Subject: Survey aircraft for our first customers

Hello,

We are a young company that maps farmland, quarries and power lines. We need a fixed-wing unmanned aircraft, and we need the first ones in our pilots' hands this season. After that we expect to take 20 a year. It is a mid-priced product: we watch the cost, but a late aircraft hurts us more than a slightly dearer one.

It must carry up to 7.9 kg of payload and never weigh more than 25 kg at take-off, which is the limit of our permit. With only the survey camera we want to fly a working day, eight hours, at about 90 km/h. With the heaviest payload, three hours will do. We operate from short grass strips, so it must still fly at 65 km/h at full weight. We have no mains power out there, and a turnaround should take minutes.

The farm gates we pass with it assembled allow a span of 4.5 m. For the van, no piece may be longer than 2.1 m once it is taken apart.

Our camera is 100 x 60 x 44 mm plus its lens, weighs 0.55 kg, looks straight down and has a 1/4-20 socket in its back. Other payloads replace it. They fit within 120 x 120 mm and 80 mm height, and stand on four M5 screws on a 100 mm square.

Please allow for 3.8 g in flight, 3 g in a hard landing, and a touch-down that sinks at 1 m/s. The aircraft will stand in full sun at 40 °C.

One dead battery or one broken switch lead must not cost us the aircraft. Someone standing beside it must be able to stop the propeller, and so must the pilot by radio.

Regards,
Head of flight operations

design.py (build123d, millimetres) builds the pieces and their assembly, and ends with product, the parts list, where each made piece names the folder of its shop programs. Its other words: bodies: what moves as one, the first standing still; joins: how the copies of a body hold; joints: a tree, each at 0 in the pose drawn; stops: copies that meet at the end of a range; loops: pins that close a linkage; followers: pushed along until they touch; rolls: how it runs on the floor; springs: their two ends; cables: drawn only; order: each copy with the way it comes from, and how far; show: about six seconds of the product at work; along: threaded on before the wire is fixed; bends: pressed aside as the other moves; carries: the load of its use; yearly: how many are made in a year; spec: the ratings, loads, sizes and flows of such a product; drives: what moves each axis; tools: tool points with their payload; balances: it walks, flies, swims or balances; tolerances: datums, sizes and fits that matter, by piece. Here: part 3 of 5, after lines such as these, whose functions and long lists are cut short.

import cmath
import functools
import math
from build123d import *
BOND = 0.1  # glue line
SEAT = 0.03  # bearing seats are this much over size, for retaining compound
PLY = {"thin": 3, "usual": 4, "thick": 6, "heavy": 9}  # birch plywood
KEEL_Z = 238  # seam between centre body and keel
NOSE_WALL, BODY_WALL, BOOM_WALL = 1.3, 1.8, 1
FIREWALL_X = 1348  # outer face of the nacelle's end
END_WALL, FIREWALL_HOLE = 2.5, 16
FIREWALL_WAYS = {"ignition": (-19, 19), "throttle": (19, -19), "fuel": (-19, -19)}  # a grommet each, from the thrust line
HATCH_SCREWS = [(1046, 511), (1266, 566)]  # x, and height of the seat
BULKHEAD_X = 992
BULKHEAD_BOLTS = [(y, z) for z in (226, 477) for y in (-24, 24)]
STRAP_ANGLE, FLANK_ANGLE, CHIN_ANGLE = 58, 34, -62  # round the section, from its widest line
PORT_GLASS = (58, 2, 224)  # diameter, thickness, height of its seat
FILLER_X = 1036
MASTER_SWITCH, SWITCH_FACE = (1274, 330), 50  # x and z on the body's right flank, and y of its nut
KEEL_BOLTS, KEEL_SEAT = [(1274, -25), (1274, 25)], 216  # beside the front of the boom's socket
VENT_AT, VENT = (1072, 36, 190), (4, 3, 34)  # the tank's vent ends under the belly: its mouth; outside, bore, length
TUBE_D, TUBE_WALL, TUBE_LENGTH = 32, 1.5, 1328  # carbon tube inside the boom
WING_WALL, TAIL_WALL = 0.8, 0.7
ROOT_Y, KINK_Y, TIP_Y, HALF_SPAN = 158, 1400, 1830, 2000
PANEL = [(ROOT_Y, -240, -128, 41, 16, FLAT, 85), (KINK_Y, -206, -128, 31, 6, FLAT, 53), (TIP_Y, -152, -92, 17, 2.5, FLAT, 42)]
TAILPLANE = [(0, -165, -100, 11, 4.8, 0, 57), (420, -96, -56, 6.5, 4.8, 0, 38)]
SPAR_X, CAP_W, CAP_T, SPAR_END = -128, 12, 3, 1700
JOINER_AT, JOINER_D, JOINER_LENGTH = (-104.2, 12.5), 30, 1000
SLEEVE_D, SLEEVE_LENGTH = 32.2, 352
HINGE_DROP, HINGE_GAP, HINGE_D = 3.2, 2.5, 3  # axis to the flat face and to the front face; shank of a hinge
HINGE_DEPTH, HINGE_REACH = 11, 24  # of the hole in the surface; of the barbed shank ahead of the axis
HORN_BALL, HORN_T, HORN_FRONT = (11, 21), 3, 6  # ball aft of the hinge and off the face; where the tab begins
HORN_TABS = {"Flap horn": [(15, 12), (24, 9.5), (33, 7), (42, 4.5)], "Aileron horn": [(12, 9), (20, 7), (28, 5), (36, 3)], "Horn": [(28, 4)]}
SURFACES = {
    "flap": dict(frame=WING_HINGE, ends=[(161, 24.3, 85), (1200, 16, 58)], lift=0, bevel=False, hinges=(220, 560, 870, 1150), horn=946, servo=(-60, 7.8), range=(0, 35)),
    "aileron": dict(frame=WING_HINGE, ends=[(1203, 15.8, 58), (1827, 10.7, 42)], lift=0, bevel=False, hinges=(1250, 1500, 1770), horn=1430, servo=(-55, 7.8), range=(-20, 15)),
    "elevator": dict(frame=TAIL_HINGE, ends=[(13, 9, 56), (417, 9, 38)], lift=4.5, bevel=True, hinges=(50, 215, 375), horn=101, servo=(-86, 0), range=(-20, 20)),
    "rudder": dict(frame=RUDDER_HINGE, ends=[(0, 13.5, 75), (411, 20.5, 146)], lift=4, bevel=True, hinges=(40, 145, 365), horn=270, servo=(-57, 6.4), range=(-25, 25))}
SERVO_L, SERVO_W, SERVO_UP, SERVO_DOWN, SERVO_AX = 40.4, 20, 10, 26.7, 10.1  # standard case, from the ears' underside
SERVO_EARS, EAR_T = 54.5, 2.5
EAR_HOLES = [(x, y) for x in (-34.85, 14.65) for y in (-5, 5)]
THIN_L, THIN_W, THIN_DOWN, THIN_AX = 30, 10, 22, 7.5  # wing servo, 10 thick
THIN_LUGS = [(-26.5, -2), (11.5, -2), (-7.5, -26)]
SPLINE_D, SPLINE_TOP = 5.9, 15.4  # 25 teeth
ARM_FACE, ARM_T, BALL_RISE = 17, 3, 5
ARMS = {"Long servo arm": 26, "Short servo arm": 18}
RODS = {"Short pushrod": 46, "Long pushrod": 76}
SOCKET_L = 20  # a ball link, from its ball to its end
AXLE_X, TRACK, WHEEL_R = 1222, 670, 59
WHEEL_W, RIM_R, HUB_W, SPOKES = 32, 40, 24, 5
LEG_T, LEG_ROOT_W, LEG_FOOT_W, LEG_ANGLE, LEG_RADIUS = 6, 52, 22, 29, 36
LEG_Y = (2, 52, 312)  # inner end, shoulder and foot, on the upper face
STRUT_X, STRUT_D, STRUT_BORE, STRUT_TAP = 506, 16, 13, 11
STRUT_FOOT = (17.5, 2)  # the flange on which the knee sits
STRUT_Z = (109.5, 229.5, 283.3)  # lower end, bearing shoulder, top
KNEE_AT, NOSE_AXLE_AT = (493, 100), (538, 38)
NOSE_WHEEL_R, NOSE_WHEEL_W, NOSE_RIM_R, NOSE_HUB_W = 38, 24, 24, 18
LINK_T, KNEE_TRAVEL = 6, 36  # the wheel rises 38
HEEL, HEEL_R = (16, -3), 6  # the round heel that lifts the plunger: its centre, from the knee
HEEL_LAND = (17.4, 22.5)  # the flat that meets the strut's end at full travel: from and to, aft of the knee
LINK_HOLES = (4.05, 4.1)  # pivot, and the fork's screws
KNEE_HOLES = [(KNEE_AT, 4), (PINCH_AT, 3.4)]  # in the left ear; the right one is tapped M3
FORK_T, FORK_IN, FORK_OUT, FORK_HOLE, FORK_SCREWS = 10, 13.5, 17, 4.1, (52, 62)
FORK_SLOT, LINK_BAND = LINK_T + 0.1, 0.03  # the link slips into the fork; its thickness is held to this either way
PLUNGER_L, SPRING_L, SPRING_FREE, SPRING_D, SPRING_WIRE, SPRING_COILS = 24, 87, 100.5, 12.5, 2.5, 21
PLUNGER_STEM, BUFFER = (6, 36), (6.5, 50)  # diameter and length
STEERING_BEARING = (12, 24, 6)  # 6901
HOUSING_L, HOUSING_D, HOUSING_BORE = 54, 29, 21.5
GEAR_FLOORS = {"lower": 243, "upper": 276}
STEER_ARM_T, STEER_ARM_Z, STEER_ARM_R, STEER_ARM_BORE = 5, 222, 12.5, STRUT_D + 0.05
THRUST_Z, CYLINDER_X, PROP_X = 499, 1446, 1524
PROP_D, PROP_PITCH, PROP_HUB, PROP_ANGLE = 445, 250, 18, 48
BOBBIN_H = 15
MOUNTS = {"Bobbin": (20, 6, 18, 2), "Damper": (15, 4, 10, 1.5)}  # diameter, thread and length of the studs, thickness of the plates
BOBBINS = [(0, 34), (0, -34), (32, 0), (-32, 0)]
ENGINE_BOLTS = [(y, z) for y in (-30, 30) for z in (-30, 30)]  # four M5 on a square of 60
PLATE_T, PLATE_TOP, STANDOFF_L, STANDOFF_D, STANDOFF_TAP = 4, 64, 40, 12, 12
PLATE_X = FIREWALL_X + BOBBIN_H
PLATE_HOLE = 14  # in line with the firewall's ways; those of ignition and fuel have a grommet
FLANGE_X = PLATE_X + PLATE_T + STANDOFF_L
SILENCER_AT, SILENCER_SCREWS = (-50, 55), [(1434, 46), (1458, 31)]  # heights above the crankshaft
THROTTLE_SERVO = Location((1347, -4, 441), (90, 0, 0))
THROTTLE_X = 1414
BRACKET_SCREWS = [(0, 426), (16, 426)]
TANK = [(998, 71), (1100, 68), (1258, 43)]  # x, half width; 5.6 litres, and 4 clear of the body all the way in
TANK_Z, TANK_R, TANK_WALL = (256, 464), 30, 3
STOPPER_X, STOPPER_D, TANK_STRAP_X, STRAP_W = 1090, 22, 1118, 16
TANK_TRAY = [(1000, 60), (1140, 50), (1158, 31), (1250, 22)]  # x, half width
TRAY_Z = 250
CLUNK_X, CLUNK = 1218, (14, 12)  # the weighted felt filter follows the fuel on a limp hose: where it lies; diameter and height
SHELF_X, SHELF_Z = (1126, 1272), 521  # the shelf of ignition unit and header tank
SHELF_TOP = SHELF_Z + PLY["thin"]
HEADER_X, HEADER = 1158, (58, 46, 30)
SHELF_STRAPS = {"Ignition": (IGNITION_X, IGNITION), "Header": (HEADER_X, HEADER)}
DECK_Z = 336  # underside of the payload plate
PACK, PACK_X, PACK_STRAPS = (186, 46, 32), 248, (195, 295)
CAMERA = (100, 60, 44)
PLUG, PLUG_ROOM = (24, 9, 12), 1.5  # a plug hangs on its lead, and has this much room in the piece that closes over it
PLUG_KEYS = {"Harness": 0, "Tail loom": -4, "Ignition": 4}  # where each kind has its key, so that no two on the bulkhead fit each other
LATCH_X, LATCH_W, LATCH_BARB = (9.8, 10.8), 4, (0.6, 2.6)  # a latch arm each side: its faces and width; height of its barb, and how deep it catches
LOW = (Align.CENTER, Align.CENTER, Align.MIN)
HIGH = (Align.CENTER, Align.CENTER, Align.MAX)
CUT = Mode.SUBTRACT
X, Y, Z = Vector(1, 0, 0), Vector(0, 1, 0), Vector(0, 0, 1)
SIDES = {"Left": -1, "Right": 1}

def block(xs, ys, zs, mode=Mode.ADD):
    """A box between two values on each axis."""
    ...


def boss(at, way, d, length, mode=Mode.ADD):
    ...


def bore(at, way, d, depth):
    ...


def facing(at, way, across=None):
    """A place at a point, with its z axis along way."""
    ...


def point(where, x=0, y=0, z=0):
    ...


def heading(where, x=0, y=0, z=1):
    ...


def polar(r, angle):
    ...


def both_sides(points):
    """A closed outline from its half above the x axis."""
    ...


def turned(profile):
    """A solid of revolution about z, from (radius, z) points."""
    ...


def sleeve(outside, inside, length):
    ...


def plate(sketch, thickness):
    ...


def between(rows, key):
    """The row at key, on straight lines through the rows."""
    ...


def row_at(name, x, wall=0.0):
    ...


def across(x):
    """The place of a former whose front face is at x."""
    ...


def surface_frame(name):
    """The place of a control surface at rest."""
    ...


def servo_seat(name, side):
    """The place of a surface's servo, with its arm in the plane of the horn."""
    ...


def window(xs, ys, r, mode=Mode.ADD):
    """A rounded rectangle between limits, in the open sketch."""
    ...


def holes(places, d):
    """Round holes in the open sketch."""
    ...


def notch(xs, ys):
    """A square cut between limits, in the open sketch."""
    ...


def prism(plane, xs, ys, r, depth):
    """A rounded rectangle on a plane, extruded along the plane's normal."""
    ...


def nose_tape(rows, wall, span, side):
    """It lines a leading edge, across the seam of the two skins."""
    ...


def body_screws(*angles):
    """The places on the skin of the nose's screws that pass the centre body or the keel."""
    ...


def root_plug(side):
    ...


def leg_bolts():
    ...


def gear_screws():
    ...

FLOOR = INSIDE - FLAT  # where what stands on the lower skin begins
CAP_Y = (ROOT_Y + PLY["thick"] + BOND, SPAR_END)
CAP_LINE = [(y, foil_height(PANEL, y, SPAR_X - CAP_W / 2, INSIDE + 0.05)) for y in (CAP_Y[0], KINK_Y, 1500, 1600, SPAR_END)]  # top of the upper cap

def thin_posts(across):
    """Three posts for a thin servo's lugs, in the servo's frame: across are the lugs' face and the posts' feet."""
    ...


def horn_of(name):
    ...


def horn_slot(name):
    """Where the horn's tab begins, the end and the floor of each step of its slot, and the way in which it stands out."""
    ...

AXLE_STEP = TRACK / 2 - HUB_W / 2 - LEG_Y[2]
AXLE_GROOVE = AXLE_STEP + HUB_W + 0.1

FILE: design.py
# rim radius, width, bearing (bore, outside, width), the recess's radii and its depth on the inner and the outer side
HUBS = {"main": (RIM_R, HUB_W, (6, 15, 5), (10, 35), (11, 5)), "nose": (NOSE_RIM_R, NOSE_HUB_W, (4, 9, 4), (7, 19.5), (5, 5))}
RIM_FLANGE, RIM_DEPTH = 2, 3


def hub_blank(which):
    r, w, (_, seat, wide), (r0, r1), depths = HUBS[which]
    s, bed = (seat + SEAT) / 2, r - RIM_DEPTH
    with BuildPart() as hub:
        add(turned([(s + 0.3, 0), (r - 0.5, 0), (r, 0.5), (r, RIM_FLANGE), (bed, RIM_FLANGE), (bed, w - RIM_FLANGE), (r, w - RIM_FLANGE), (r, w - 0.5), (r - 0.5, w),
                    (s + 0.3, w), (s, w - 0.3), (s, w - wide), (seat / 2 - 0.75, w - wide), (seat / 2 - 0.75, wide), (s, wide), (s, 0.3)]))
        add([sleeve(2 * r1, 2 * r0, depths[0]), sleeve(2 * r1, 2 * r0, depths[1]).moved(Pos(0, 0, w - depths[1]))], mode=CUT)
    return hub.part


def spoke_windows():
    """What lies between five twin spokes."""
    r0, r1 = HUBS["main"][3]
    with BuildSketch() as windows:
        Circle(r1 - 0.5)
        Circle(r0 + 1.5, mode=CUT)
        with PolarLocations(20, SPOKES):
            Rectangle(40, 9, mode=CUT)
        fillet(windows.vertices(), 1.6)
        with PolarLocations(23.5, SPOKES):
            SlotOverall(21, 3.4)
    return windows.sketch


def make_main_hub():
    with BuildPart() as hub:
        add(hub_blank("main"))
        extrude(spoke_windows(), amount=HUB_W, dir=Z, mode=CUT)
    return hub.part


NOSE_HUB_HOLE_D, NOSE_HUB_HOLES = 8, [polar(13.5, 60 * k) for k in range(6)]


def make_nose_hub():
    with BuildPart() as hub:
        add(hub_blank("nose"))
        for x, y in NOSE_HUB_HOLES:
            bore((x, y, 0), Z, NOSE_HUB_HOLE_D, NOSE_HUB_W)
    return hub.part


def make_outer_wheel_spacer():
    return sleeve(5.6, 4.1, FORK_IN - NOSE_HUB_W / 2)


def make_inner_wheel_spacer():
    return sleeve(5.6, 4.1, NOSE_HUB_W - 8)


STRUT_SHOULDER, STRUT_L = (z - STRUT_Z[0] for z in STRUT_Z[1:])
SPRING_FOOT = KNEE_AT[1] + HEEL[1] + HEEL_R + PLUNGER_L
STRUT_DEPTH = SPRING_FOOT + SPRING_L - STRUT_Z[0]
STRUT_FLAT = (STRUT_D / 2 - 0.6, STEER_ARM_Z + STEER_ARM_T / 2 - STRUT_Z[0], 6)  # distance from the axis, height, width


def strut_profile():
    r, foot, high = STRUT_D / 2, STRUT_FOOT[0] / 2, STRUT_FOOT[1]
    return [(foot - 0.3, 0), (foot, 0.3), (foot, high), (r, high), (r, STRUT_SHOULDER - 1), (7.2, STRUT_SHOULDER - 1), (7.2, STRUT_SHOULDER), (6, STRUT_SHOULDER), (6, STRUT_L - 0.5), (5.5, STRUT_L)]


def make_nose_strut():
    flat, z, wide = STRUT_FLAT
    with BuildPart() as strut:
        add(turned([(0, 0), *strut_profile(), (0, STRUT_L)]))
        bore((0, 0, 0), Z, STRUT_BORE, STRUT_DEPTH)  # for spring, buffer and plunger
        bore((0, 0, STRUT_L), -Z, 5, STRUT_TAP)
        bore((0, 0, STRUT_L), -Z, 4.2, STRUT_TAP + 3)
        block((flat, 10), (-6, 6), (z - wide / 2, z + wide / 2), CUT)  # for the steering arm's set screw
    return strut.part


def plunger_profile():
    r, stem, top = STRUT_BORE / 2 - 0.04, PLUNGER_STEM[0] / 2, PLUNGER_L + PLUNGER_STEM[1]
    return [(0, 0), (4.7, 0), (5, 0.3), (5, 7), (r - 0.5, 7), (r, 7.5), (r, PLUNGER_L - 0.5), (r - 0.5, PLUNGER_L), (stem, PLUNGER_L), (stem, top - 0.3), (stem - 0.3, top), (0, top)]


def make_plunger():
    return turned(plunger_profile())


def make_strut_spring():
    return sleeve(SPRING_D, SPRING_D - 2 * SPRING_WIRE, SPRING_L)


def make_strut_buffer():
    with BuildPart() as buffer:
        Cylinder(BUFFER[0] / 2, BUFFER[1], align=HIGH)
    return buffer.part

HOUSING_WAIST = (25, GEAR_FLOORS["lower"] + PLY["thick"] + 1.5 - STRUT_Z[1], GEAR_FLOORS["upper"] - 1.5 - STRUT_Z[1])  # between the two floors
HOUSING_FLANGE = (HOUSING_D + 7, GEAR_FLOORS["lower"] - STRUT_Z[1] - 3, GEAR_FLOORS["lower"] - STRUT_Z[1])


def make_steering_housing():
    """It has a seat for a bearing 6901 in each end."""
    (d, z0, z1), r, top, s, wide = HOUSING_FLANGE, HOUSING_D / 2, HOUSING_L, (STEERING_BEARING[1] + SEAT) / 2, STEERING_BEARING[2]
    waist, z2, z3 = HOUSING_WAIST
    return turned([(s + 0.3, 0), (r - 0.5, 0), (r, 0.5), (r, z0), (d / 2, z0), (d / 2, z1), (r, z1), (r, z2), (waist / 2, z2), (waist / 2, z3), (r, z3), (r, top - 0.5),
                   (r - 0.5, top), (s + 0.3, top), (s, top - 0.3), (s, top - wide), (HOUSING_BORE / 2, top - wide), (HOUSING_BORE / 2, wide), (s, wide), (s, 0.3)])


def make_bearing_spacer():
    return sleeve(14.5, 12.1, HOUSING_L - 2 * STEERING_BEARING[2])


def make_strut_cap():
    return sleeve(14.5, 5.3, 2)


def steering_arm_outline():
    with BuildSketch() as arm:
        Circle(STEER_ARM_R)
        with Locations((0, -ARMS["Long servo arm"])):
            Circle(4.5)
        Polygon((-4.5, -ARMS["Long servo arm"]), (4.5, -ARMS["Long servo arm"]), (12, -3.5), (-12, -3.5), align=None)
    return arm.sketch


def make_steering_arm():
    with BuildPart() as arm:
        extrude(steering_arm_outline(), amount=STEER_ARM_T, dir=Z)
        bore((0, 0, 0), Z, STEER_ARM_BORE, STEER_ARM_T)
        bore((0, -ARMS["Long servo arm"], 0), Z, 3, STEER_ARM_T)
        bore((0, 0, STEER_ARM_T / 2), X, 3, 13)
    return arm.part


KNEE_EAR = (LINK_T / 2 + 0.2, 6.8)  # inner and outer face of its ears
KNEE_R, KNEE_Z, KNEE_X = 10.25, (-15.5, 14), (-20, -9)


def knee_outline():
    with BuildSketch() as knee:
        Circle(KNEE_R)
        window((KNEE_X[0], 0), (-KNEE_EAR[1], KNEE_EAR[1]), 1.5)
        fillet([v for v in knee.vertices() if -10 < v.X < -5], 3.2)
    return knee.sketch


def make_knee():
    """A slit collar that sits on the strut's flange; its two ears carry the trailing link."""
    with BuildPart() as knee:
        extrude(knee_outline().moved(Pos(0, 0, KNEE_Z[0])), amount=KNEE_Z[1] - KNEE_Z[0], dir=Z)
        block((KNEE_X[1], 15), (-15, 15), (KNEE_Z[0], STRUT_FOOT[1]), CUT)
        bore((0, 0, 0), Z, STRUT_D, KNEE_Z[1])
        block((-25, 0), (-KNEE_EAR[0], KNEE_EAR[0]), KNEE_Z, CUT)
        for (x, z), d in KNEE_HOLES:
            bore((x - STRUT_X, 0, z - STRUT_Z[0]), -Y, d, 12)
            bore((x - STRUT_X, 0, z - STRUT_Z[0]), Y, 3, 12)
    return knee.part


FORK_RUN = Vector(NOSE_AXLE_AT) - Vector(KNEE_AT)


def swung(at, angle):
    """A point of the trailing link, turned about the knee."""
    return tuple(Vector(at).rotate(Axis.Z, angle))[:2]


PLUNGER_STROKE = swung(HEEL, KNEE_TRAVEL)[1] - HEEL[1]


def along_fork(from_axle, aside=0.0):
    """A point of the trailing link, from the knee."""
    way = FORK_RUN.normalized()
    at = FORK_RUN - way * from_axle + Z.cross(way) * aside
    return at.X, at.Y


LINK_TONGUE = along_fork(sum(FORK_SCREWS) / 2)  # where the fork grips the link


def link_outline():
    """Its heel lifts the plunger, and its land meets the strut's end; its horn meets the strut's flange when the leg is extended."""
    front, tongue, top = STRUT_X - STRUT_FOOT[0] / 2 - KNEE_AT[0], FORK_SCREWS[0] - 4.4, HEEL[1] + HEEL_R
    land = [swung((x, STRUT_Z[0] - KNEE_AT[1]), -KNEE_TRAVEL) for x in HEEL_LAND]
    heel = [tuple(a + b for a, b in zip(HEEL, polar(HEEL_R, angle))) for angle in (84 - KNEE_TRAVEL, 70, 90)]
    with BuildSketch() as link:
        with BuildLine():
            Polyline(heel[-1], (front, top), (front, 14), (0, 14), (-6, 3), (-5.5, -3), along_fork(tongue, -5), along_fork(tongue, 5), land[1], land[0], heel[0])
            ThreePointArc(*heel)
        make_face()
        for at, r in (((front, top), 2.1), (land[0], 2.1), ((-5.5, -3), 5), ((-6, 3), 5), ((0, 14), 2)):
            fillet(link.vertices().sort_by_distance(at)[0], r)
    return link.sketch


def make_trailing_link():
    with BuildPart() as link:
        extrude(link_outline(), amount=LINK_T, dir=Z)
        bore((0, 0, 0), Z, LINK_HOLES[0], LINK_T)
        for at in FORK_SCREWS:
            bore((*along_fork(at), 0), Z, LINK_HOLES[1], LINK_T)
    return link.part


def fork_outline():
    """The axle lies on the y axis."""
    stem = KNEE_EAR[1]
    with BuildSketch() as fork:
        Polygon(*both_sides([(-5, FORK_OUT), (38, FORK_OUT), (47, stem), (FORK_SCREWS[1] + 4.5, stem)])[::-1], align=None)
        fillet([v for v in fork.vertices() if 30 < v.X < 50], 5)
        window((-20, NOSE_WHEEL_R + 2.5), (-FORK_IN, FORK_IN), 6, CUT)
        window((45, 80), (-FORK_SLOT / 2, FORK_SLOT / 2), 2.6, CUT)
    return fork.sketch


def make_nose_fork():
    with BuildPart() as fork:
        extrude(fork_outline(), amount=FORK_T, dir=Z)
        bore((0, -20, FORK_T / 2), Y, FORK_HOLE, 40)
        for x in FORK_SCREWS:
            bore((x, 0, FORK_T / 2), -Y, LINK_HOLES[1], 8)
            bore((x, 0, FORK_T / 2), Y, 4, 8)
    return fork.part


# ================================================================ engine mount
def make_engine_plate():
    with BuildSketch() as mount:
        RectangleRounded(77, 77, 8.5)
        Polygon((-38.5, 0), (38.5, 0), (38.5, PLATE_TOP - 10), (29, PLATE_TOP), (-29, PLATE_TOP), (-38.5, PLATE_TOP - 10), align=None)  # shields the nacelle from the cylinder
        with Locations(*BOBBINS):
            Circle(MOUNTS["Bobbin"][0] / 2)
        window((-7, 23), (BRACKET_SCREWS[0][1] - THRUST_Z - 6, 0), 4)  # carries the throttle servo
        holes([(0, 0)], 30)
        holes(FIREWALL_WAYS.values(), PLATE_HOLE)
        holes(BOBBINS, 6.6)
        holes(ENGINE_BOLTS, 5.5)
        holes([(y, z - THRUST_Z) for y, z in BRACKET_SCREWS], 3.4)
    return plate(mount.sketch, PLATE_T)


def make_engine_standoff():
    with BuildPart() as standoff:
        add(sleeve(STANDOFF_D, 4.2, STANDOFF_L))
        chamfer(standoff.edges().filter_by(GeomType.CIRCLE).sort_by(SortBy.RADIUS)[-2:], 0.5)
        bore((0, 0, 0), Z, 5, STANDOFF_TAP)
        bore((0, 0, STANDOFF_L), -Z, 5, STANDOFF_TAP)
    return standoff.part


def make_throttle_bracket():
    floor = THROTTLE_SERVO.position.Z - THIN_W / 2 - 0.5
    with BuildPart() as bracket:
        add(prism(Plane.XY.offset(floor), (THROTTLE_SERVO.position.X - 30.5, PLATE_X), (-6, 26), 2, -2.5))
        block((PLATE_X - 11, PLATE_X), (-5, 21), (floor - 14, floor - 1))
        add(thin_posts((-1, -7)).moved(THROTTLE_SERVO))
        for x, z in THIN_LUGS:
            bore(point(THROTTLE_SERVO, x, 0, z), -Z, 1.8, 6.5)
        for y, z in BRACKET_SCREWS:
            bore((PLATE_X, y, z), -X, 2.3, 11)
    return bracket.part


def make_propeller_washer():
    return turned([(4.1, 0), (15, 0), (15, 1.5), (9, 4), (4.1, 4)])


# ================================================================ bought units
def make_joiner():
    return sleeve(JOINER_D, JOINER_D - 3, JOINER_LENGTH)


def make_joiner_sleeve():
    return sleeve(SLEEVE_D, JOINER_D + 0.2, SLEEVE_LENGTH)


def make_boom_tube():
    return sleeve(TUBE_D, TUBE_D - 2 * TUBE_WALL, TUBE_LENGTH)


def make_spar_cap():
    with BuildPart() as cap:
        block((-CAP_W / 2, CAP_W / 2), CAP_Y, (FLOOR, FLOOR + CAP_T))
    return cap.part


def make_upper_spar_cap():
    """The same strip, sprung down to follow the outer wing."""
    with BuildPart() as cap:
        with BuildSketch(Plane.YZ):
            Polygon(*[(y, z - CAP_T) for y, z in CAP_LINE], *CAP_LINE[::-1], align=None)
        extrude(amount=CAP_W / 2, both=True)
    return cap.part


def wing_tape(side):
    return nose_tape(PANEL, WING_WALL, (CAP_Y[0], TIP_Y - 12), side)


def make_tail_tape():
    return nose_tape(TAILPLANE, TAIL_WALL, (12, TAILPLANE[-1][0] - 12), 1)


def make_servo_case():
    middle = SERVO_AX - SERVO_L / 2
    with BuildPart() as case:
        add(prism(Plane.XY.offset(-SERVO_DOWN), (SERVO_AX - SERVO_L, SERVO_AX), (-SERVO_W / 2, SERVO_W / 2), 1, SERVO_DOWN + SERVO_UP))
        with BuildSketch():
            with Locations((middle, 0)):
                RectangleRounded(SERVO_EARS, SERVO_W, 1.6)
            holes(EAR_HOLES, 4.4)
        extrude(amount=EAR_T)
        boss((0, 0, SERVO_UP), Z, 13, 1.6)
        boss((-8, 0, SERVO_UP), Z, 10, 1.6)
        bore((0, 0, SERVO_UP - 0.4), Z, SPLINE_D + 0.1, 2)
    return case.part


def make_thin_servo_case():
    with BuildPart() as case:
        add(prism(Plane.XY.offset(-THIN_DOWN), (THIN_AX - THIN_L, THIN_AX), (-THIN_W / 2, THIN_W / 2), 1, THIN_DOWN + SERVO_UP))
        with BuildSketch(Plane.XZ):
            for x, z in THIN_LUGS:
                with Locations(((x + THIN_AX - THIN_L / 2) / 2, (z - 2) / 2)):
                    SlotCenterToCenter(math.hypot(x - THIN_AX + THIN_L / 2, z + 2), 6, rotation=90 if z < -THIN_DOWN else 0)
            holes(THIN_LUGS, 2.4)
        extrude(amount=1, both=True)
        boss((0, 0, SERVO_UP), Z, 9, 1.6)
        bore((0, 0, SERVO_UP - 0.4), Z, SPLINE_D + 0.1, 2)
    return case.part


def servo_spline(d):
    """25 teeth, in the open sketch."""
    Polygon(*[polar(d / 2 - 0.25 * (k % 2), 7.2 * k) for k in range(50)], align=None)


def make_servo_output():
    with BuildPart() as output:
        boss((0, 0, SERVO_UP - 0.4), Z, SPLINE_D, 2.4)
        with BuildSketch(Plane.XY.offset(SERVO_UP + 2)):
            servo_spline(SPLINE_D)
        extrude(amount=SPLINE_TOP - SERVO_UP - 2)
        bore((0, 0, SPLINE_TOP), -Z, 3, 5.2)
    return output.part


def servo_arm(reach):
    with BuildPart() as arm:
        boss((0, 0, ARM_FACE), -Z, 9, ARM_FACE - SERVO_UP - 2.2)
        with BuildSketch(Plane.XY.offset(ARM_FACE)):
            Polygon((0, -4.4), (reach, -3.2), (reach, 3.2), (0, 4.4), align=None)
            with Locations((reach, 0)):
                Circle(3.2)
        extrude(amount=-ARM_T)
        with BuildSketch(Plane.XY.offset(SPLINE_TOP)):
            servo_spline(SPLINE_D + 0.02)
        extrude(amount=-5, mode=CUT)
        bore((0, 0, ARM_FACE), -Z, 3.2, 3)
        bore((reach, 0, ARM_FACE), -Z, 3, ARM_T)
    return arm.part


def make_ball_stud():
    with BuildPart() as stud:
        Sphere(2.5)
        boss((0, 0, -1), -Z, 2.6, 3)
        with BuildSketch(Plane.XY.offset(-BALL_RISE)):
            RegularPolygon(2.5, 6, major_radius=False)
        extrude(amount=1.6)
        boss((0, 0, -BALL_RISE), -Z, 3, 3.5)
    return stud.part


def make_ball_socket():
    with BuildPart() as socket:
        Cylinder(4.2, 3.4)
        block((0, 6), (-2.2, 2.2), (-1.5, 1.5))
        boss((5.5, 0, 0), X, 5.4, SOCKET_L - 5.5)
        Sphere(2.54, mode=CUT)
        bore((SOCKET_L, 0, 0), -X, 3, 13.5)
    return socket.part


def make_hinge_fork():
    """The fixed half of a pinned hinge, with its pin on the y axis and a barbed shank."""
    r = HINGE_D / 2
    barbs = [corner for z in range(12, HINGE_REACH, 3) for corner in ((r, z), (r, z + 1), (r - 0.3, z + 3))]
    with BuildPart() as half:
        add(turned([(0, 2), (r, 2), *barbs, (0, HINGE_REACH)]).moved(facing((0, 0, 0), -X)))
        block((-3.4, 0), (-2.2, 2.2), (-1.4, 1.4))
        boss((0, -2.2, 0), Y, 3.8, 4.4)
        block((-2.2, 3), (-0.9, 0.9), (-3, 3), CUT)
        boss((0, -2.2, 0), Y, 1.2, 4.4)
    return half.part


def make_hinge_tongue():
    with BuildPart() as half:
        boss((HINGE_GAP, 0, 0), X, HINGE_D, HINGE_DEPTH - 1)
        block((0, HINGE_GAP), (-0.85, 0.85), (-1.1, 1.1))
        boss((0, -0.85, 0), Y, 3.6, 1.7)
        bore((0, -1, 0), Y, 1.26, 2)
    return half.part


def tyre(radius, width, which):
    rim_r, hub_w, *_ = HUBS[which]
    middle, bed, high = hub_w / 2, rim_r - RIM_DEPTH, radius - rim_r
    with BuildPart() as part:
        with BuildSketch(Plane.XZ):
            with BuildLine():
                Polyline((rim_r, 0), (rim_r, RIM_FLANGE), (bed, RIM_FLANGE), (bed, hub_w - RIM_FLANGE), (rim_r, hub_w - RIM_FLANGE), (rim_r, hub_w))
                for side in (-1, 1):
                    shoulder = (radius - 0.17 * high, middle + side * 0.33 * width)
                    ThreePointArc((rim_r, middle + side * middle), (rim_r + 0.4 * high, middle + side * width / 2), shoulder)
                ThreePointArc(shoulder, (radius, middle), (shoulder[0], hub_w - shoulder[1]))
            make_face()
        revolve(axis=Axis.Z)
    return part.part


def make_crankcase():
    """In the engine's frame, z is the height above the crankshaft."""
    with BuildPart() as case:
        with BuildSketch(Plane.YZ.offset(FLANGE_X)):
            Circle(27)
            for angle in (45, 135):
                SlotCenterToCenter(2 * math.hypot(*ENGINE_BOLTS[0]), 13, rotation=angle)
            holes(ENGINE_BOLTS, 5.5)
        extrude(amount=5)
        boss((FLANGE_X, 0, 0), X, 50, 66)
        with Locations(facing((FLANGE_X + 66, 0, 0), X)):
            Cone(21, 16, 30, align=LOW)
        block((CYLINDER_X - 22, CYLINDER_X + 22), (-22, 22), (0, 24))
        block((CYLINDER_X - 22, CYLINDER_X + 22), (-22, 22), (24, 30), CUT)
        boss((THROTTLE_X + 22, 0, 0), -Z, 18, 46)  # inlet
        bore((FLANGE_X + 96, 0, 0), -X, 15.1, 60)
    return case.part


def make_cylinder():
    with BuildPart() as cylinder:
        add(prism(Plane.XY.offset(24), (CYLINDER_X - 22, CYLINDER_X + 22), (-22, 22), 5, 5))
        boss((CYLINDER_X, 0, 24), Z, 40, 64)
        for k in range(8):
            add(prism(Plane.XY.offset(42 + 6 * k), (CYLINDER_X - 27, CYLINDER_X + 27), (-25, 25), 10, 2))
        for y in range(-18, 19, 6):  # head fins
            add(prism(Plane.XY.offset(86), (CYLINDER_X - 24, CYLINDER_X + 24), (y - 1, y + 1), 0.5, 9 - abs(y) / 6))
        block((CYLINDER_X - 17, CYLINDER_X + 18), (-25, -10), (26, 55))  # exhaust face
        boss((CYLINDER_X + 10, 0, 86), Z, 18, 10)
        for x, z in SILENCER_SCREWS:
            bore((x, -25, z), Y, 4, 10)
    return cylinder.part


def make_plug_cap():
    """The screened cap on the M10 x 1 spark plug."""
    return turned([(0, 0), (7, 0), (7, 6), (6, 7), (6, 14), (6.8, 14), (6.8, 17), (6, 17), (6, 30), (4.5, 32), (0, 32)])


def make_plug_boot():
    with BuildPart() as boot:
        boss((-6, 0, 25), -X, 12, 11)
        with Locations((-17, 0, 25)):
            Sphere(5.9)
        boss((-17, 0, 25), -Z, 8, 9)
    return boot.part


def make_crankshaft():
    with BuildPart() as shaft:
        boss((FLANGE_X + 36, 0, 0), X, 15, PROP_X - 5 - FLANGE_X - 36)
        boss((PROP_X - 5, 0, 0), X, 8, 41)  # M8 propeller shaft
        boss((FLANGE_X + 96.5, 0, 0), X, 46, PROP_X - 5 - FLANGE_X - 96.5)  # flywheel, with the timing magnet
    return shaft.part


def make_drive_washer():
    with BuildPart() as washer:
        add(turned([(4, 0), (21, 0), (21, 3), (17, 5), (4, 5)]))
        with BuildSketch(Plane.XY.offset(5)):  # its serrations bite into the propeller's hub
            with PolarLocations(13.5, 24):
                Rectangle(11, 0.9)
        extrude(amount=-0.5, mode=CUT)
    return washer.part


def make_carburettor():
    z = THROTTLE_SERVO.position.Z - THRUST_Z
    with BuildPart() as body:
        add(prism(Plane.XZ.offset(-14), (THROTTLE_X - 13, THROTTLE_X + 13), (z - 11, z + 13), 3, 28))
        add(prism(Plane.XZ.offset(-11), (THROTTLE_X + 10, THROTTLE_X + 32), (z - 4, z + 12), 4, 22))
        boss((THROTTLE_X - 13, 0, z), -X, 18, 9)
        bore((THROTTLE_X - 22, 0, z), X, 13, 14)
        boss((THROTTLE_X - 6, 9, z + 13), Z, 4, 7)  # fuel nipple, for hose of 3 bore
        for x in (-5, 5):
            boss((THROTTLE_X + x, 14, z + 5), Y, 4, 8)  # mixture needles
        bore((THROTTLE_X, -14, z), Y, 4.06, 24)
    return body.part


def make_throttle_lever():
    """With its spindle; in the frame of the servo's arm."""
    reach = ARMS["Short servo arm"]
    with BuildPart() as lever:
        boss((0, 0, ARM_FACE), -Z, 4, 31)
        boss((0, 0, ARM_FACE), -Z, 9, 6.9)
        with BuildSketch(Plane.XY.offset(ARM_FACE)):
            with Locations((reach / 2, 0)):
                SlotCenterToCenter(reach, 7)
        extrude(amount=-ARM_T)
        bore((reach, 0, ARM_FACE), -Z, 3, ARM_T)
    return lever.part


def make_silencer():
    y, z = SILENCER_AT
    with BuildPart() as silencer:
        boss((CYLINDER_X + 2, y, z), X, 36, 68)
        fillet(silencer.edges().filter_by(GeomType.CIRCLE), 3)
        boss((CYLINDER_X + 18, y, z), Z, 23, 103)
        bore((CYLINDER_X + 18, y, z + 20), Z, 21, 90)
        add(prism(Plane.XZ.offset(25), (CYLINDER_X - 18, CYLINDER_X + 18), (26, 56), 4, 4))
        block((CYLINDER_X + 6, CYLINDER_X + 17), (y, -28), (z - 13, z))
        for x, high in SILENCER_SCREWS:
            bore((x, -25, high), -Y, 4.5, 4)
    return silencer.part


BLADE = [(10, 22, 11), (35, 27, 9), (70, 34, 6.5), (110, 32, 4.6), (160, 23, 3.2), (205, 12, 2), (PROP_D / 2, 4, 1)]  # radius, chord, thickness


def make_propeller():
    with BuildPart() as blade:
        for r, chord, thickness in BLADE:
            with BuildSketch(Plane.YZ.offset(r).rotated((min(math.degrees(math.atan(PROP_PITCH / (2 * math.pi * r))), r, 33), 0, 0))):
                with BuildLine():
                    for side, camber in ((1, 0.3), (-1, 0.7)):  # the cambered face looks forward
                        ThreePointArc((-chord / 2, 0), (0, side * camber * thickness), (chord / 2, 0))
                make_face()
        loft()
    with BuildPart() as propeller:
        Cylinder(16, PROP_HUB)
        with PolarLocations(0, 2):
            add(blade.part)
        Cylinder(4.02, PROP_HUB, mode=CUT)
    return propeller.part


def mount_stud(d, thread, length, thickness):
    """One end of a rubber mount; z = 0 bears on its seat."""
    return turned([*shank(thread, length), (d / 2, 0), (d / 2, thickness), (0, thickness)])


def mount_rubber(*sizes):
    d, *_, thickness = sizes
    with BuildPart() as rubber:
        boss((0, 0, thickness), Z, d, BOBBIN_H - 2 * thickness)
    return rubber.part


NIPPLES = [polar(6, a) for a in (0, 180)]  # pick-up, vent
PICK_UP = 18  # how far its tube reaches into the tank


def make_tank_stopper():
    with BuildPart() as stopper:
        boss((0, 0, 0), Z, 28, 2)
        boss((0, 0, 0), -Z, STOPPER_D, 9)
        boss((0, 0, -TANK_WALL - 0.2), -Z, STOPPER_D + 1.6, 4)  # swollen by its screw
        for x, y in NIPPLES:
            boss((x, y, 0), Z, 4, 8)
        boss((*NIPPLES[0], 0), -Z, 4, PICK_UP)
    return stopper.part


def make_clunk():
    d, high = CLUNK
    return turned([(0, 0), (d / 2 - 2, 0), (d / 2, 2), (d / 2, high - 2), (2, high), (2, high + 8), (0, high + 8)])


# where each nipple of the header tank stands, and its way: from the main tank at the top, from the filler at the bottom, and to the engine
HEADER_NIPPLES = {"main": ((-HEADER[0] / 2, 0, HEADER[2] - 8), -X), "filler": ((-HEADER[0] / 2, -13, 8), -X), "feed": ((18, -HEADER[1] / 2, HEADER[2] / 2), -Y)}


def make_header_tank():
    with BuildPart() as header:
        Box(*HEADER, align=LOW)
        fillet(header.edges(), 5)
        offset(amount=-1.2, mode=CUT)
        for at, way in HEADER_NIPPLES.values():
            boss(at, way, 4, 8)
            bore(Vector(at) - way * 2, way, 2.5, 10)
    return header.part


def grommet(hole, inside, wall):
    r, lip = hole / 2, 1.5
    return turned([(inside / 2, -lip), (r + lip, -lip), (r + lip, 0), (r, 0), (r, wall), (r + lip, wall), (r + lip, wall + lip), (inside / 2, wall + lip)])


def make_grommet():
    return grommet(FIREWALL_HOLE, 12, END_WALL + PLY["heavy"])


def make_plate_grommet():
    return grommet(PLATE_HOLE, 11, PLATE_T)


def make_port_glass():
    with BuildPart() as glass:
        Cylinder(PORT_GLASS[0] / 2, PORT_GLASS[1], align=LOW)
    return glass.part


def make_filler_valve():
    with BuildPart() as valve:
        boss((0, 0, 0), Z, 8, 12)
        boss((0, 0, 0), Z, 4, 18)
        with BuildSketch():
            RegularPolygon(7, 6, major_radius=False)
        extrude(amount=-4)
    return valve.part


def make_filler_cap():
    with BuildPart() as cap:
        add(prism(Plane.XY.offset(-4), (-24, 14), (-6, 6), 5, -8))
    return cap.part


def unit(length, width, height, aerial=0):
    """A cased electronic unit, with its sockets in the aft end."""
    with BuildPart() as case:
        add(prism(Plane.XY, (-length / 2, length / 2), (-width / 2, width / 2), 3, height))
        chamfer(case.faces().sort_by(Axis.Z)[-1].edges(), 1)
        block((length / 2 - 3, length / 2), (4 - width / 2, width / 2 - 4), (height / 2 - 2.5, height / 2 + 2.5), CUT)
        if aerial:
            boss((8 - length / 2, 0, height), Z, 8, 10)
            boss((8 - length / 2, 0, height), Z, 5, aerial)
    return case.part


def make_satellite_antenna():
    return turned([(0, 0), (24, 0), (24, 8), (19, 15), (0, 16)])


def make_battery_pack():
    with BuildPart() as pack:
        Box(*PACK, align=LOW)
        fillet(pack.edges().filter_by(Axis.X), 2)
    return pack.part


def make_camera():
    """It looks down; z = 0 is its back."""
    with BuildPart() as camera:
        add(prism(Plane.XY, (-CAMERA[0] / 2, CAMERA[0] / 2), (-CAMERA[1] / 2, CAMERA[1] / 2), 6, -CAMERA[2]))
        add(turned([(0, -40), (29, -40), (29, -52), (27, -52), (27, -62), (29, -62), (29, -84), (26, -100), (22, -100), (20, -96), (0, -97)]))
        bore((0, 0, 0), -Z, 6.35, 8)  # 1/4-20
    return camera.part


def strap(outline):
    """A hook-and-loop strap round an outline."""
    with BuildSketch() as loop:
        add(outline)
        offset(amount=1)
        add(outline, mode=CUT)
    return plate(loop.sketch, STRAP_W)


def box_strap(width, z, height):
    with BuildSketch() as outline:
        with Locations((0, z)):
            Rectangle(width, height, align=(Align.CENTER, Align.MIN))
    return strap(outline.sketch)


def shelf_strap(name):
    _, (_, width, high) = SHELF_STRAPS[name]
    return box_strap(width, SHELF_Z, PLY["thin"] + high)


def make_battery_strap():
    return box_strap(PACK[1], DECK_Z, PLY["usual"] + 3 * PACK[2])


def make_tank_strap():
    half = between(TANK, TANK_STRAP_X)[1] + 0.3
    tray = between(TANK_TRAY, TANK_STRAP_X)[1]
    with BuildSketch() as outline:
        window((-half, half), TANK_Z, TANK_R)
        Polygon((-tray, TRAY_Z), (tray, TRAY_Z), (half, TANK_Z[0] + TANK_R + 1), (-half, TANK_Z[0] + TANK_R + 1), align=None)
    return strap(outline.sketch)


def key_shape(kind, grow):
    """The D shape and the key of a connector, in the open sketch."""
    Trapezoid(16 + 2 * grow, 5.5 + 2 * grow, 75)
    notch((PLUG_KEYS[kind] - 0.7 + grow, PLUG_KEYS[kind] + 0.7 - grow), (1.5 + grow, 4))


def latching_plug(kind):
    """Its two arms click into the socket, and are squeezed to let go."""
    (inner, outer), (barb, deep), side, root = LATCH_X, LATCH_BARB, PLUG[0] / 2, PLUG[2] - 2
    with BuildPart() as plug:
        Box(*PLUG, align=LOW)
        with BuildSketch():
            key_shape(kind, 0)
        extrude(amount=-5)
        for way in (-1, 1):
            block((way * (inner - 1.2), way * side), (-PLUG[1], PLUG[1]), (0, root), CUT)
        with BuildSketch(Plane.XZ):
            Polygon((inner, root), (inner, -5), (outer - 0.3, -5), (outer + barb, -deep - 0.3), (outer + barb, -deep), (outer, -deep),
                    (outer, 2), (side, 2), (side, 5), (outer, 6), (outer, root), align=None)
            mirror(about=Plane.YZ)
        extrude(amount=LATCH_W / 2, both=True)
    return plug.part


def latching_socket(kind):
    (inner, outer), half = LATCH_X, LATCH_W / 2 + BOND
    with BuildPart() as socket:
        Box(*PLUG, align=HIGH)
        with BuildSketch():
            key_shape(kind, 0.05)
        extrude(amount=-5.3, mode=CUT)
        for way in (-1, 1):
            block((way * (inner - 1), way * (outer + 0.05)), (-half, half), (-5.3, 0), CUT)
            block((way * inner, way * PLUG[0]), (-half, half), (-5.3, 0.05 - LATCH_BARB[1]), CUT)  # window for the barb
    return socket.part


def make_switch():
    """It has two poles; z = 0 is the panel's inner face."""
    with BuildPart() as switch:
        block((-5.5, 5.5), (-5, 5), (-10, 0))
        for x in (-4.5, 4.5):
            for y in (-3, 3):
                block((x - 0.4, x + 0.4), (y - 1, y + 1), (-14, -10))
        boss((0, 0, 0), Z, 6, 8)
        boss((0, 0, 7), (0.12, 0, 1), 2.8, 11)
    return switch.part


# ================================================================ standard parts
def hexagon(across_flats, z, height, mode=Mode.ADD):
    with Locations((0, 0, z)):
        add(Solid.extrude(Face(Wire.make_polygon([polar(across_flats / math.sqrt(3), 60 * k) for k in range(6)])), Z * height), mode=mode)


def shank(d, length):
    return [(0, -length), (0.38 * d, -length), (d / 2, 0.12 * d - length), (d / 2, 0)]


def cap_screw(d, length):
    head, key = {3: (5.5, 2.5), 4: (7, 3), 5: (8.5, 4), 6: (10, 5), 6.35: (9.5, 4.8)}[d]
    with BuildPart() as screw:
        add(turned([*shank(d, length), (head / 2, 0), (head / 2, 0.9 * d), (head / 2 - 0.1 * d, d), (0, d)]))
        hexagon(key, 0.45 * d, d, CUT)
    return screw.part


def button_screw(d, length):
    r, high, key = 0.95 * d, 0.55 * d, {3: 2, 4: 2.5, 5: 3}[d]
    with BuildPart() as screw:
        add(turned([*shank(d, length), (r, 0), (r, 0.15 * high), (0.9 * r, 0.4 * high), (0.68 * r, 0.76 * high), (0.41 * r, high), (0, high)]))
        hexagon(key, 0.35 * high, d, CUT)
    return screw.part


def tapping_screw(d, length):
    r, high = 0.95 * d, 0.83 * d
    with BuildPart() as screw:
        add(turned([(0, -length), (0.1 * d, -length), (d / 2, 0.8 * d - length), (d / 2, 0), (r, 0), (r, 0.55 * high), (0.66 * r, high), (0, high)]))
        for a, b in ((0.5 * d, 0.1 * d), (0.1 * d, 0.5 * d)):
            block((-a, a), (-b, b), (0.45 * high, high), CUT)
    return screw.part


def locknut(d):
    flats, body, high = {4: (7, 3.2, 5), 5: (8, 4.7, 6.2), 6: (10, 5.2, 7), 8: (13, 6.8, 9.2)}[d]
    with BuildPart() as nut:
        hexagon(flats, 0, body)
        boss((0, 0, body), Z, 0.92 * flats, high - body)
        bore((0, 0, 0), Z, d, high)
    return nut.part


def hexagon_sleeve(across_flats, d, length):
    with BuildPart() as part:
        hexagon(across_flats, 0, length)
        bore((0, 0, 0), Z, d, length)
    return part.part


def insert(d, length):
    with BuildPart() as part:
        boss((0, 0, 0), -Z, d + 1, length)
        bore((0, 0, 0), -Z, d, length)
    return part.part


TEE_NUTS = {6: (19, 1.3, 7.7, 9)}  # flange, its thickness, barrel, height


def tee_nut(d):
    flange, t, barrel, high = TEE_NUTS[d]  # its four prongs are left out
    return turned([(d / 2, t - high), (barrel / 2, t - high), (barrel / 2, 0), (flange / 2, 0), (flange / 2, t), (d / 2, t)])


def plain_pin(d, length, start=0):
    r = d / 2
    return turned([(0, start), (0.8 * r, start), (r, start + 0.2 * r), (r, start + length - 0.2 * r), (0.8 * r, start + length), (0, start + length)])


def make_set_screw():
    with BuildPart() as screw:
        add(plain_pin(3, 5, -5))
        hexagon(1.5, -1.5, 2, CUT)
    return screw.part


SHOULDER_SCREW_D = 4  # shoulder diameter, h8
SHOULDER_SCREW_L = 10  # shoulder length, +0.25 / 0
SHOULDER_SCREW_M = 3  # thread, major diameter
SHOULDER_SCREW_PITCH = 0.5  # thread pitch
SHOULDER_SCREW_B = 7  # thread length below the shoulder, neck included
SHOULDER_SCREW_NECK = 2.2  # neck diameter between thread and shoulder
SHOULDER_SCREW_NECKW = 1.5  # neck length, without thread
SHOULDER_SCREW_RELIEF = 1  # grinding relief under the head, where the shoulder doesn't guide
SHOULDER_SCREW_HEAD = 7  # head diameter
SHOULDER_SCREW_K = 3  # head height
SHOULDER_SCREW_HEX = 2  # hexagon socket, across flats
SHOULDER_SCREW_SOCKET = 1.5  # socket depth


def make_shoulder_screw_screw():
    down = (Align.CENTER, Align.CENTER, Align.MAX)
    with BuildPart() as screw:
        with Locations((0, 0, SHOULDER_SCREW_L + SHOULDER_SCREW_K)):
            Cylinder(SHOULDER_SCREW_HEAD / 2, SHOULDER_SCREW_K, align=down)
        chamfer(screw.edges().group_by(Axis.Z)[-1], 0.04 * SHOULDER_SCREW_HEAD)
        with BuildSketch(Plane.XY.offset(SHOULDER_SCREW_L + SHOULDER_SCREW_K)):
            RegularPolygon(SHOULDER_SCREW_HEX / 2, 6, major_radius=False)
        extrude(amount=-SHOULDER_SCREW_SOCKET, mode=Mode.SUBTRACT)
        with Locations((0, 0, SHOULDER_SCREW_L)):
            Cylinder(0.47 * SHOULDER_SCREW_D, SHOULDER_SCREW_RELIEF, align=down)
        with Locations((0, 0, SHOULDER_SCREW_L - SHOULDER_SCREW_RELIEF)):
            Cylinder(SHOULDER_SCREW_D / 2, SHOULDER_SCREW_L - SHOULDER_SCREW_RELIEF, align=down)  # the ground shoulder
        chamfer(screw.edges().group_by(Axis.Z)[0], 0.03 * SHOULDER_SCREW_D)
        Cylinder(SHOULDER_SCREW_NECK / 2, SHOULDER_SCREW_NECKW, align=down)
        with Locations((0, 0, -SHOULDER_SCREW_NECKW)):
            Cylinder(SHOULDER_SCREW_M / 2, SHOULDER_SCREW_B - SHOULDER_SCREW_NECKW, align=down)  # the thread, at its major diameter
        chamfer(screw.edges().group_by(Axis.Z)[0], 0.6 * SHOULDER_SCREW_PITCH)
    return screw.part


HEXAGON_STANDOFF_M = 3  # thread, major diameter
HEXAGON_STANDOFF_L = 10  # length
HEXAGON_STANDOFF_AF = 5.5  # width across flats
HEXAGON_STANDOFF_DEPTH = 5.0  # thread depth from each end; half of L where it runs right through


def make_hexagon_standoff_standoff():
    up = (Align.CENTER, Align.CENTER, Align.MIN)
    with BuildPart() as standoff:
        Cylinder(0.59 * HEXAGON_STANDOFF_AF, HEXAGON_STANDOFF_L, align=up)
        chamfer(standoff.edges().filter_by(GeomType.CIRCLE), 0.08 * HEXAGON_STANDOFF_AF)  # turned ends, which cut the hexagon's corners
        with BuildSketch():
            RegularPolygon(HEXAGON_STANDOFF_AF / 2, 6, major_radius=False, rotation=30)
        extrude(amount=HEXAGON_STANDOFF_L, mode=Mode.INTERSECT)
        with Locations((0, 0, 0), (0, 0, HEXAGON_STANDOFF_L - HEXAGON_STANDOFF_DEPTH)):
            Cylinder(HEXAGON_STANDOFF_M / 2, HEXAGON_STANDOFF_DEPTH, align=up, mode=Mode.SUBTRACT)  # threads, at their major diameter
    return standoff.part


def make_axle_clip():
    with BuildPart() as clip:
        add(sleeve(11, 5, 0.7))
        block((0, 6), (-2.05, 2.05), (0, 1), CUT)
    return clip.part


def inner_ring(d, outside, wide):
    return sleeve(d + 0.32 * (outside - d), d, wide)


def outer_ring(d, outside, wide):
    return sleeve(outside, d + 0.32 * (outside - d) + 0.15, wide)


# ================================================================ where each copy goes, what holds it, and in which order
AT, BODIES = {}, {"frame": []}
SOCKETS = {}  # those that wait for their plugs
RIGGING = {}  # for each control, its servo's angle as a function of its own
JOINS, JOINTS, LOOPS, DRIVES, CABLES, WHEELS = [], [], [], [], [], []
BENCH = [[]]  # the steps of the aircraft, and of each group that is being built aside
HERE = Location()


def place(name, where=HERE, body="frame"):
    AT.setdefault(name, []).append(where)
    BODIES.setdefault(body, []).append(copy := f"{name}-{len(AT[name])}")
    return copy


def put(copies, *moves):
    """A step of assembly; the moves lead from the copies' place outward."""
    step = {"put": [copies] if isinstance(copies, str) else list(copies)}
    moves = [Vector(m) for m in moves]
    if len(moves) == 1:
        step.update({"from": list(moves[0].normalized()), "travel": round(moves[0].length)})
    elif moves:
        step["path"] = [list(m) for m in moves]
    BENCH[-1].append(step)
    return copies


def fit(name, where, *moves, body="frame", bond=(), how="glue"):
    """Places a copy, puts it in, and joins it to others."""
    copy = put(place(name, where, body), *moves)
    JOINS.extend([copy, other, how] for other in bond)
    return copy


def drive(name, where, body="frame", travel=25, **join):
    """A screw, nut or insert, which goes in along its own axis."""
    return fit(name, where, heading(where) * travel, body=body, **join)


def wrap(name, where, round_these):
    BENCH[-1].append({"put": [copy := place(name, where)], "in_place": "wound"})
    JOINS.extend([copy, other, "tie"] for other in round_these)


def start_group():
    BENCH.append([])


def end_group(name, *moves):
    steps = BENCH.pop()
    BENCH[0].append({"group": name, "steps": steps})
    put("@" + name, *moves)


def hinge(name, on, at, axis, span=None, **more):
    JOINTS.append({"name": name, "type": "hinge", "on": on, "moves": name, "at": list(at), "axis": list(axis), **({"range": list(span)} if span else {}), **more})


def cable(d, finish, points):
    """A lead or hose through points of the frame."""
    points = [Vector(p) for p in points]
    ways = [b - a for a, b in zip([points[0], *points], [*points[1:], points[-1]])]
    CABLES.append({"d": d, "finish": finish, "through": [["frame", list(p), list(w.normalized())] for p, w in zip(points, ways)]})

def mount_servo(name, seat, arm, angle, way, thin=False, arm_from=None):
    """A servo with its arm, screwed to its mount. Gives the centre of the arm's ball."""
    kind, body, turned_to = "Thin servo" if thin else "Servo", name + " servo", seat * Rot(0, 0, angle)
    pair = [place(kind + " case", seat), place(kind + " output", turned_to, body)]
    if thin:
        start_group()
    put(pair, way * 50)
    for x, y in EAR_HOLES * (not thin):
        drive("Tapping screw 2.9x9.5", seat * Pos(x, y, EAR_T), travel=12)
    fit(arm, turned_to, *([heading(seat) * 5, arm_from * 50] if arm_from else [heading(seat) * 20]), body=body)
    drive("Button screw M3x6", seat * Pos(0, 0, ARM_FACE), body)
    if thin:
        end_group(body + " with arm", way * 50)
        for x, z in THIN_LUGS:
            drive("Tapping screw 2.2x6.5", facing(point(seat, x, 0, z) + way, way))
    DRIVES.append({"joint": body, "by": pair, **({"rated": 0.35, "peak": 1, "speed": 460} if thin else {"rated": 0.67, "peak": 2, "speed": 375}), "brake": False})
    return point(turned_to, ARMS[arm], 0, ARM_FACE + BALL_RISE)


def arm_angle(seat, near, far, pivot, turn):
    """How far a servo turns to swing the far ball of its pushrod about a pivot."""
    a, b, c = (complex(*tuple(point(seat.inverse(), *p))[:2]) for p in (near, far, pivot))
    moved = c + (b - c) * cmath.rect(1, math.radians(turn))
    spread = math.acos((abs(a) ** 2 + abs(moved) ** 2 - abs(b - a) ** 2) / (2 * abs(a) * abs(moved)))
    return round(math.degrees(cmath.phase(moved / a) + math.copysign(spread, cmath.phase(a / b))), 1)


def link_up(name, seat, near, far, pivot, axis, span, away):
    """A pushrod with two ball links closes the loop from a servo's arm to what it moves."""
    n, run, rod = heading(seat), far - near, name + " pushrod"
    kind = "Long pushrod" if run.length > 80 else "Short pushrod"
    start_group()
    put(place(kind, facing((near + far) / 2 + run.normalized() * RODS[kind] / 2, run), rod))
    for ball, way, body in ((near, run, name + " servo"), (far, -run, name)):
        fit("Nut M3", facing(ball + way.normalized() * SOCKET_L, way), -way.normalized() * 25, body=rod)
        put([place("Ball link socket", facing(ball, n, way), rod), place("Ball link stud", facing(ball, n, way), body)], -way.normalized() * 25)
    end_group(rod, n * 5, away * 60)
    hinge(name, "frame", pivot, axis, span)
    RIGGING[name] = lambda angle: arm_angle(seat, near, far, pivot, angle * round(axis.dot(n))) if angle else 0
    hinge(name + " servo", "frame", seat.position, n, sorted(RIGGING[name](angle) for angle in span))
    hinge(rod, name + " servo", near, n)
    LOOPS.append({"between": [rod, name], "at": list(far), "axis": list(n)})


def seat_hinges(name, side, way, spar, *skin):
    """A block for each of a surface's hinges. Gives what each is bonded into."""
    return [(spar, fit("Hinge block", SURFACES[name]["frame"] * Pos(0, side * y), way * 40, bond=[spar, *skin])) for y in SURFACES[name]["hinges"]]


def hang_surface(name, side, body, seats):
    """A control surface with its horn and hinges, bonded into their seats. Gives the centre of the horn's ball."""
    surface, rest = SURFACES[name], surface_frame(name)
    (x0, steps, out), horn = horn_slot(name), horn_of(name)
    start_group()
    wedge = fit(body.capitalize(), rest, body=body)
    stands = rest * Plane((x0 - HORN_FRONT, side * surface["horn"], steps[0][1] + out * HORN_TABS[horn][0][1]), x_dir=X, z_dir=-Y * out).location
    fit(horn, stands * Pos(0, 0, -HORN_T / 2), heading(rest) * out * 25, body=body, bond=[wedge])
    for y, seat in zip(surface["hinges"], seats):
        fork, tongue = place("Hinge fork", surface["frame"] * Pos(0, side * y)), place("Hinge tongue", rest * Pos(0, side * y), body)
        put([fork, tongue], heading(rest, -20, 0, 0))
        JOINS.extend([*([fork, piece, "glue"] for piece in seat), [tongue, wedge, "glue"]])
    end_group(body, heading(surface["frame"], 120, 0, 0))
    return point(stands, *HORN_BALL) + heading(surface["frame"], 0, side * (HORN_T / 2 + BALL_RISE), 0)


def rig_surface(name, side, seats, hatch, hatch_at, screws):
    """A surface, its servo on a hatch or tray, and the pushrod between them."""
    surface, seat = SURFACES[name], servo_seat(name, side)
    body = name if name == "rudder" else f"{'left' if side < 0 else 'right'} {name}"
    out = heading(surface["frame"]) * horn_slot(name)[2]  # the side on which the linkage lies
    arm, angle = ("Short servo arm", 70) if name == "flap" else ("Long servo arm", 90)
    far = hang_surface(name, side, body, seats)
    start_group()
    fit(hatch, hatch_at)
    near = mount_servo(body, seat, arm, angle * round(heading(seat, 0, 1, 0).dot(out)), -out if name == "elevator" else heading(seat), name == "elevator",
                       -out if name in ("flap", "aileron") else None)
    end_group(body + " servo mount", (-out if name == "rudder" else out) * 70)
    for screw, where in screws:
        drive(screw, where)
    link_up(body, seat, near, far, surface["frame"].position, heading(surface["frame"], 0, 1, 0), surface["range"], out)


def build_wheel(name, which, where, on):
    """Hub, tyre and two bearings; the inner rings belong to the axle's body."""
    kind, (_, wide, (_, _, thick), *_) = which.capitalize(), HUBS[which]
    n = heading(where)
    hub = fit(kind + " hub", where, body=name)
    tread = fit(kind + " tyre", where, n * 50, body=name, bond=[hub])
    for z, way in ((0, -n), (wide - thick, n)):
        if z and which == "nose":
            fit("Inner wheel spacer", where * Pos(0, 0, thick), n * 30, body=on)
        rings = put([place(kind + " bearing outer ring", where * Pos(0, 0, z), name), place(kind + " bearing inner ring", where * Pos(0, 0, z), on)], way * 20)
        JOINS.append([rings[0], hub, "glue"])  # retaining compound
    hinge(name, on, point(where, z=wide / 2), Y)
    WHEELS.append([name, tread])


def rubber_mounts(kind, places, seat_thickness=0):
    """Each is screwed into its seat, or has a nut under it."""
    for where in places:
        put([place(kind + " stud", where), place(kind + " rubber", where), place(kind + " stud", where * Pos(0, 0, BOBBIN_H) * Rot(180, 0, 0))], heading(where) * 30)
        if seat_thickness:
            drive(f"Locknut M{MOUNTS[kind][1]}", where * Pos(0, 0, -seat_thickness) * Rot(180, 0, 0), travel=15)


def nuts_on_mounts(kind, places, thickness):
    for where in places:
        drive(f"Locknut M{MOUNTS[kind][1]}", where * Pos(0, 0, BOBBIN_H + thickness), travel=18)


def seat_socket(where, piece, kind="Harness"):
    """The fixed half of a keyed connector, bonded into a piece."""
    return drive(f"{kind} socket", where, travel=30, bond=[piece])


def plug_in(where, socket, kind="Harness"):
    """A plug is pushed in by hand until both its latches click, on 100 mm of spare lead, before the joint is closed."""
    drive(f"{kind} plug", where, bond=[socket], how="snap")


# Every screw in a metal thread that has no locknut takes thread locker.
def lay_out_centre_body():
    body = fit("Centre body", HERE)
    for y, z in BULKHEAD_BOLTS[2:]:
        drive("Insert M4", facing((BULKHEAD_X + PLY["usual"], y, z), -X), travel=50, bond=[body], how="press")
    for x, z in HATCH_SCREWS:
        drive("Insert M3", Pos(x, 0, z), travel=60, bond=[body], how="press")
    for x, y in KEEL_BOLTS:
        drive("Insert M5", facing((x, y, KEEL_Z), -Z), bond=[body], how="press")
    start_group()
    back = FIREWALL_X - END_WALL - PLY["heavy"]
    firewall = fit("Firewall", across(back), bond=[body])
    for y, z in BOBBINS:
        drive("Tee nut M6", facing((back, y, THRUST_Z + z), -X), bond=[firewall], how="press")
    end_group("firewall", -X * 110, Z * 140)
    for y, z in FIREWALL_WAYS.values():
        drive("Grommet", facing((back, y, THRUST_Z + z), X))
    for front, rear in (gear_screws()[:2], gear_screws()[2:]):
        fit("Tapped bar", facing((*front, TRAY_Z), Z, Vector(rear) - Vector(front)), Z * 3, -X * 320, bond=[body])
    fit("Gear plate", Pos(0, 0, KEEL_Z), -Z * 40, bond=[body])
    for x, y in gear_screws():
        drive("Cap screw M5x16", facing((x, y, KEEL_Z), -Z))
    for where in body_screws(STRAP_ANGLE, FLANK_ANGLE):
        drive("Strap bush", where * Pos(0, 0, -BODY_WALL), bond=[body])
    start_group()
    keel = fit("Keel", HERE, bond=[body])
    for y, z in BULKHEAD_BOLTS[:2]:
        drive("Insert M4", facing((BULKHEAD_X + PLY["usual"], y, z), -X), travel=50, bond=[keel], how="press")
    for where in body_screws(CHIN_ANGLE):
        drive("Strap bush", where * Pos(0, 0, -BODY_WALL), bond=[keel])
    valve = Pos(FILLER_X, 0, round(row_at("pod", FILLER_X + 7)[1] - 0.1, 1))
    put([place("Filler valve", valve), place("Filler cap", valve)], -Z * 30)
    JOINS.append(["Filler valve-1", keel, "glue"])
    fit("Vent pipe", Pos(*VENT_AT), -Z * 40, bond=[keel])
    end_group("keel", -Z * 60)
    for x, y in KEEL_BOLTS:
        drive("Cap screw M5x30", facing((x, y, KEEL_SEAT), -Z), travel=50)
    for name, side in SIDES.items():
        SOCKETS[name] = seat_socket(root_plug(side), body)
    x, z = MASTER_SWITCH
    fit("Switch", facing((x, SWITCH_FACE - 3, z), Y, X), -Y * 40, -X * 320)
    drive("Switch nut", facing((x, SWITCH_FACE, z), Y))
    start_group()
    shelf = fit("Ignition shelf", Pos(0, 0, SHELF_Z), bond=[body])
    for name, what in (("Ignition", "unit"), ("Header", "tank")):  # both on adhesive foam tape
        x = SHELF_STRAPS[name][0]
        wrap(f"{name} strap", across(x - STRAP_W / 2), [fit(f"{name} {what}", Pos(x, 0, SHELF_TOP), Z * 40, bond=[shelf])])
    end_group("ignition", Z * 3, -X * 40, Z * 90)
    start_group()
    tray = fit("Tank tray", Pos(0, 0, TRAY_Z), bond=[body])
    pad = fit("Tank pad", Pos(0, 0, TRAY_Z + PLY["thin"]), Z * 20, bond=[tray])
    tank = fit("Fuel tank", HERE, Z * 30)
    fit("Clunk", Pos(CLUNK_X, 0, TANK_Z[0] + TANK_WALL), Z * 5, X * (STOPPER_X - CLUNK_X), Z * 220)  # at the end of its hose
    fit("Tank stopper", Pos(STOPPER_X, 0, TANK_Z[1]), Z * 40, bond=[tank], how="press")  # its own screw swells it in the hole
    wrap("Tank strap", across(TANK_STRAP_X), [tank, tray])
    end_group("tank", Z * 1.2, -X * 320)
    return body, keel


def lay_out_main_gear():
    for name, side in SIDES.items():
        turn = Pos(AXLE_X, 0, 0) * Rot(0, 0, 90 - 90 * side)
        foot = turn * facing((0, LEG_Y[2], WHEEL_R), Y)
        start_group()
        fit("Main leg", turn)
        drive("Main axle", foot)
        drive("Locknut M6", foot * Pos(0, 0, -LEG_T) * Rot(180, 0, 0))
        start_group()
        build_wheel(f"{name.lower()} wheel", "main", foot * Pos(0, 0, AXLE_STEP), "frame")
        end_group(f"{name.lower()} wheel", Y * side * 50)
        fit("Axle clip", foot * Pos(0, 0, AXLE_GROOVE + 0.05), heading(foot, -12, 0, 0), Y * side * 20)
        end_group(f"{name.lower()} leg", Y * side * 90)
    for x, y in leg_bolts():
        drive("Cap screw M6x12", facing((x, y, KEEL_Z - LEG_T), -Z), travel=50)
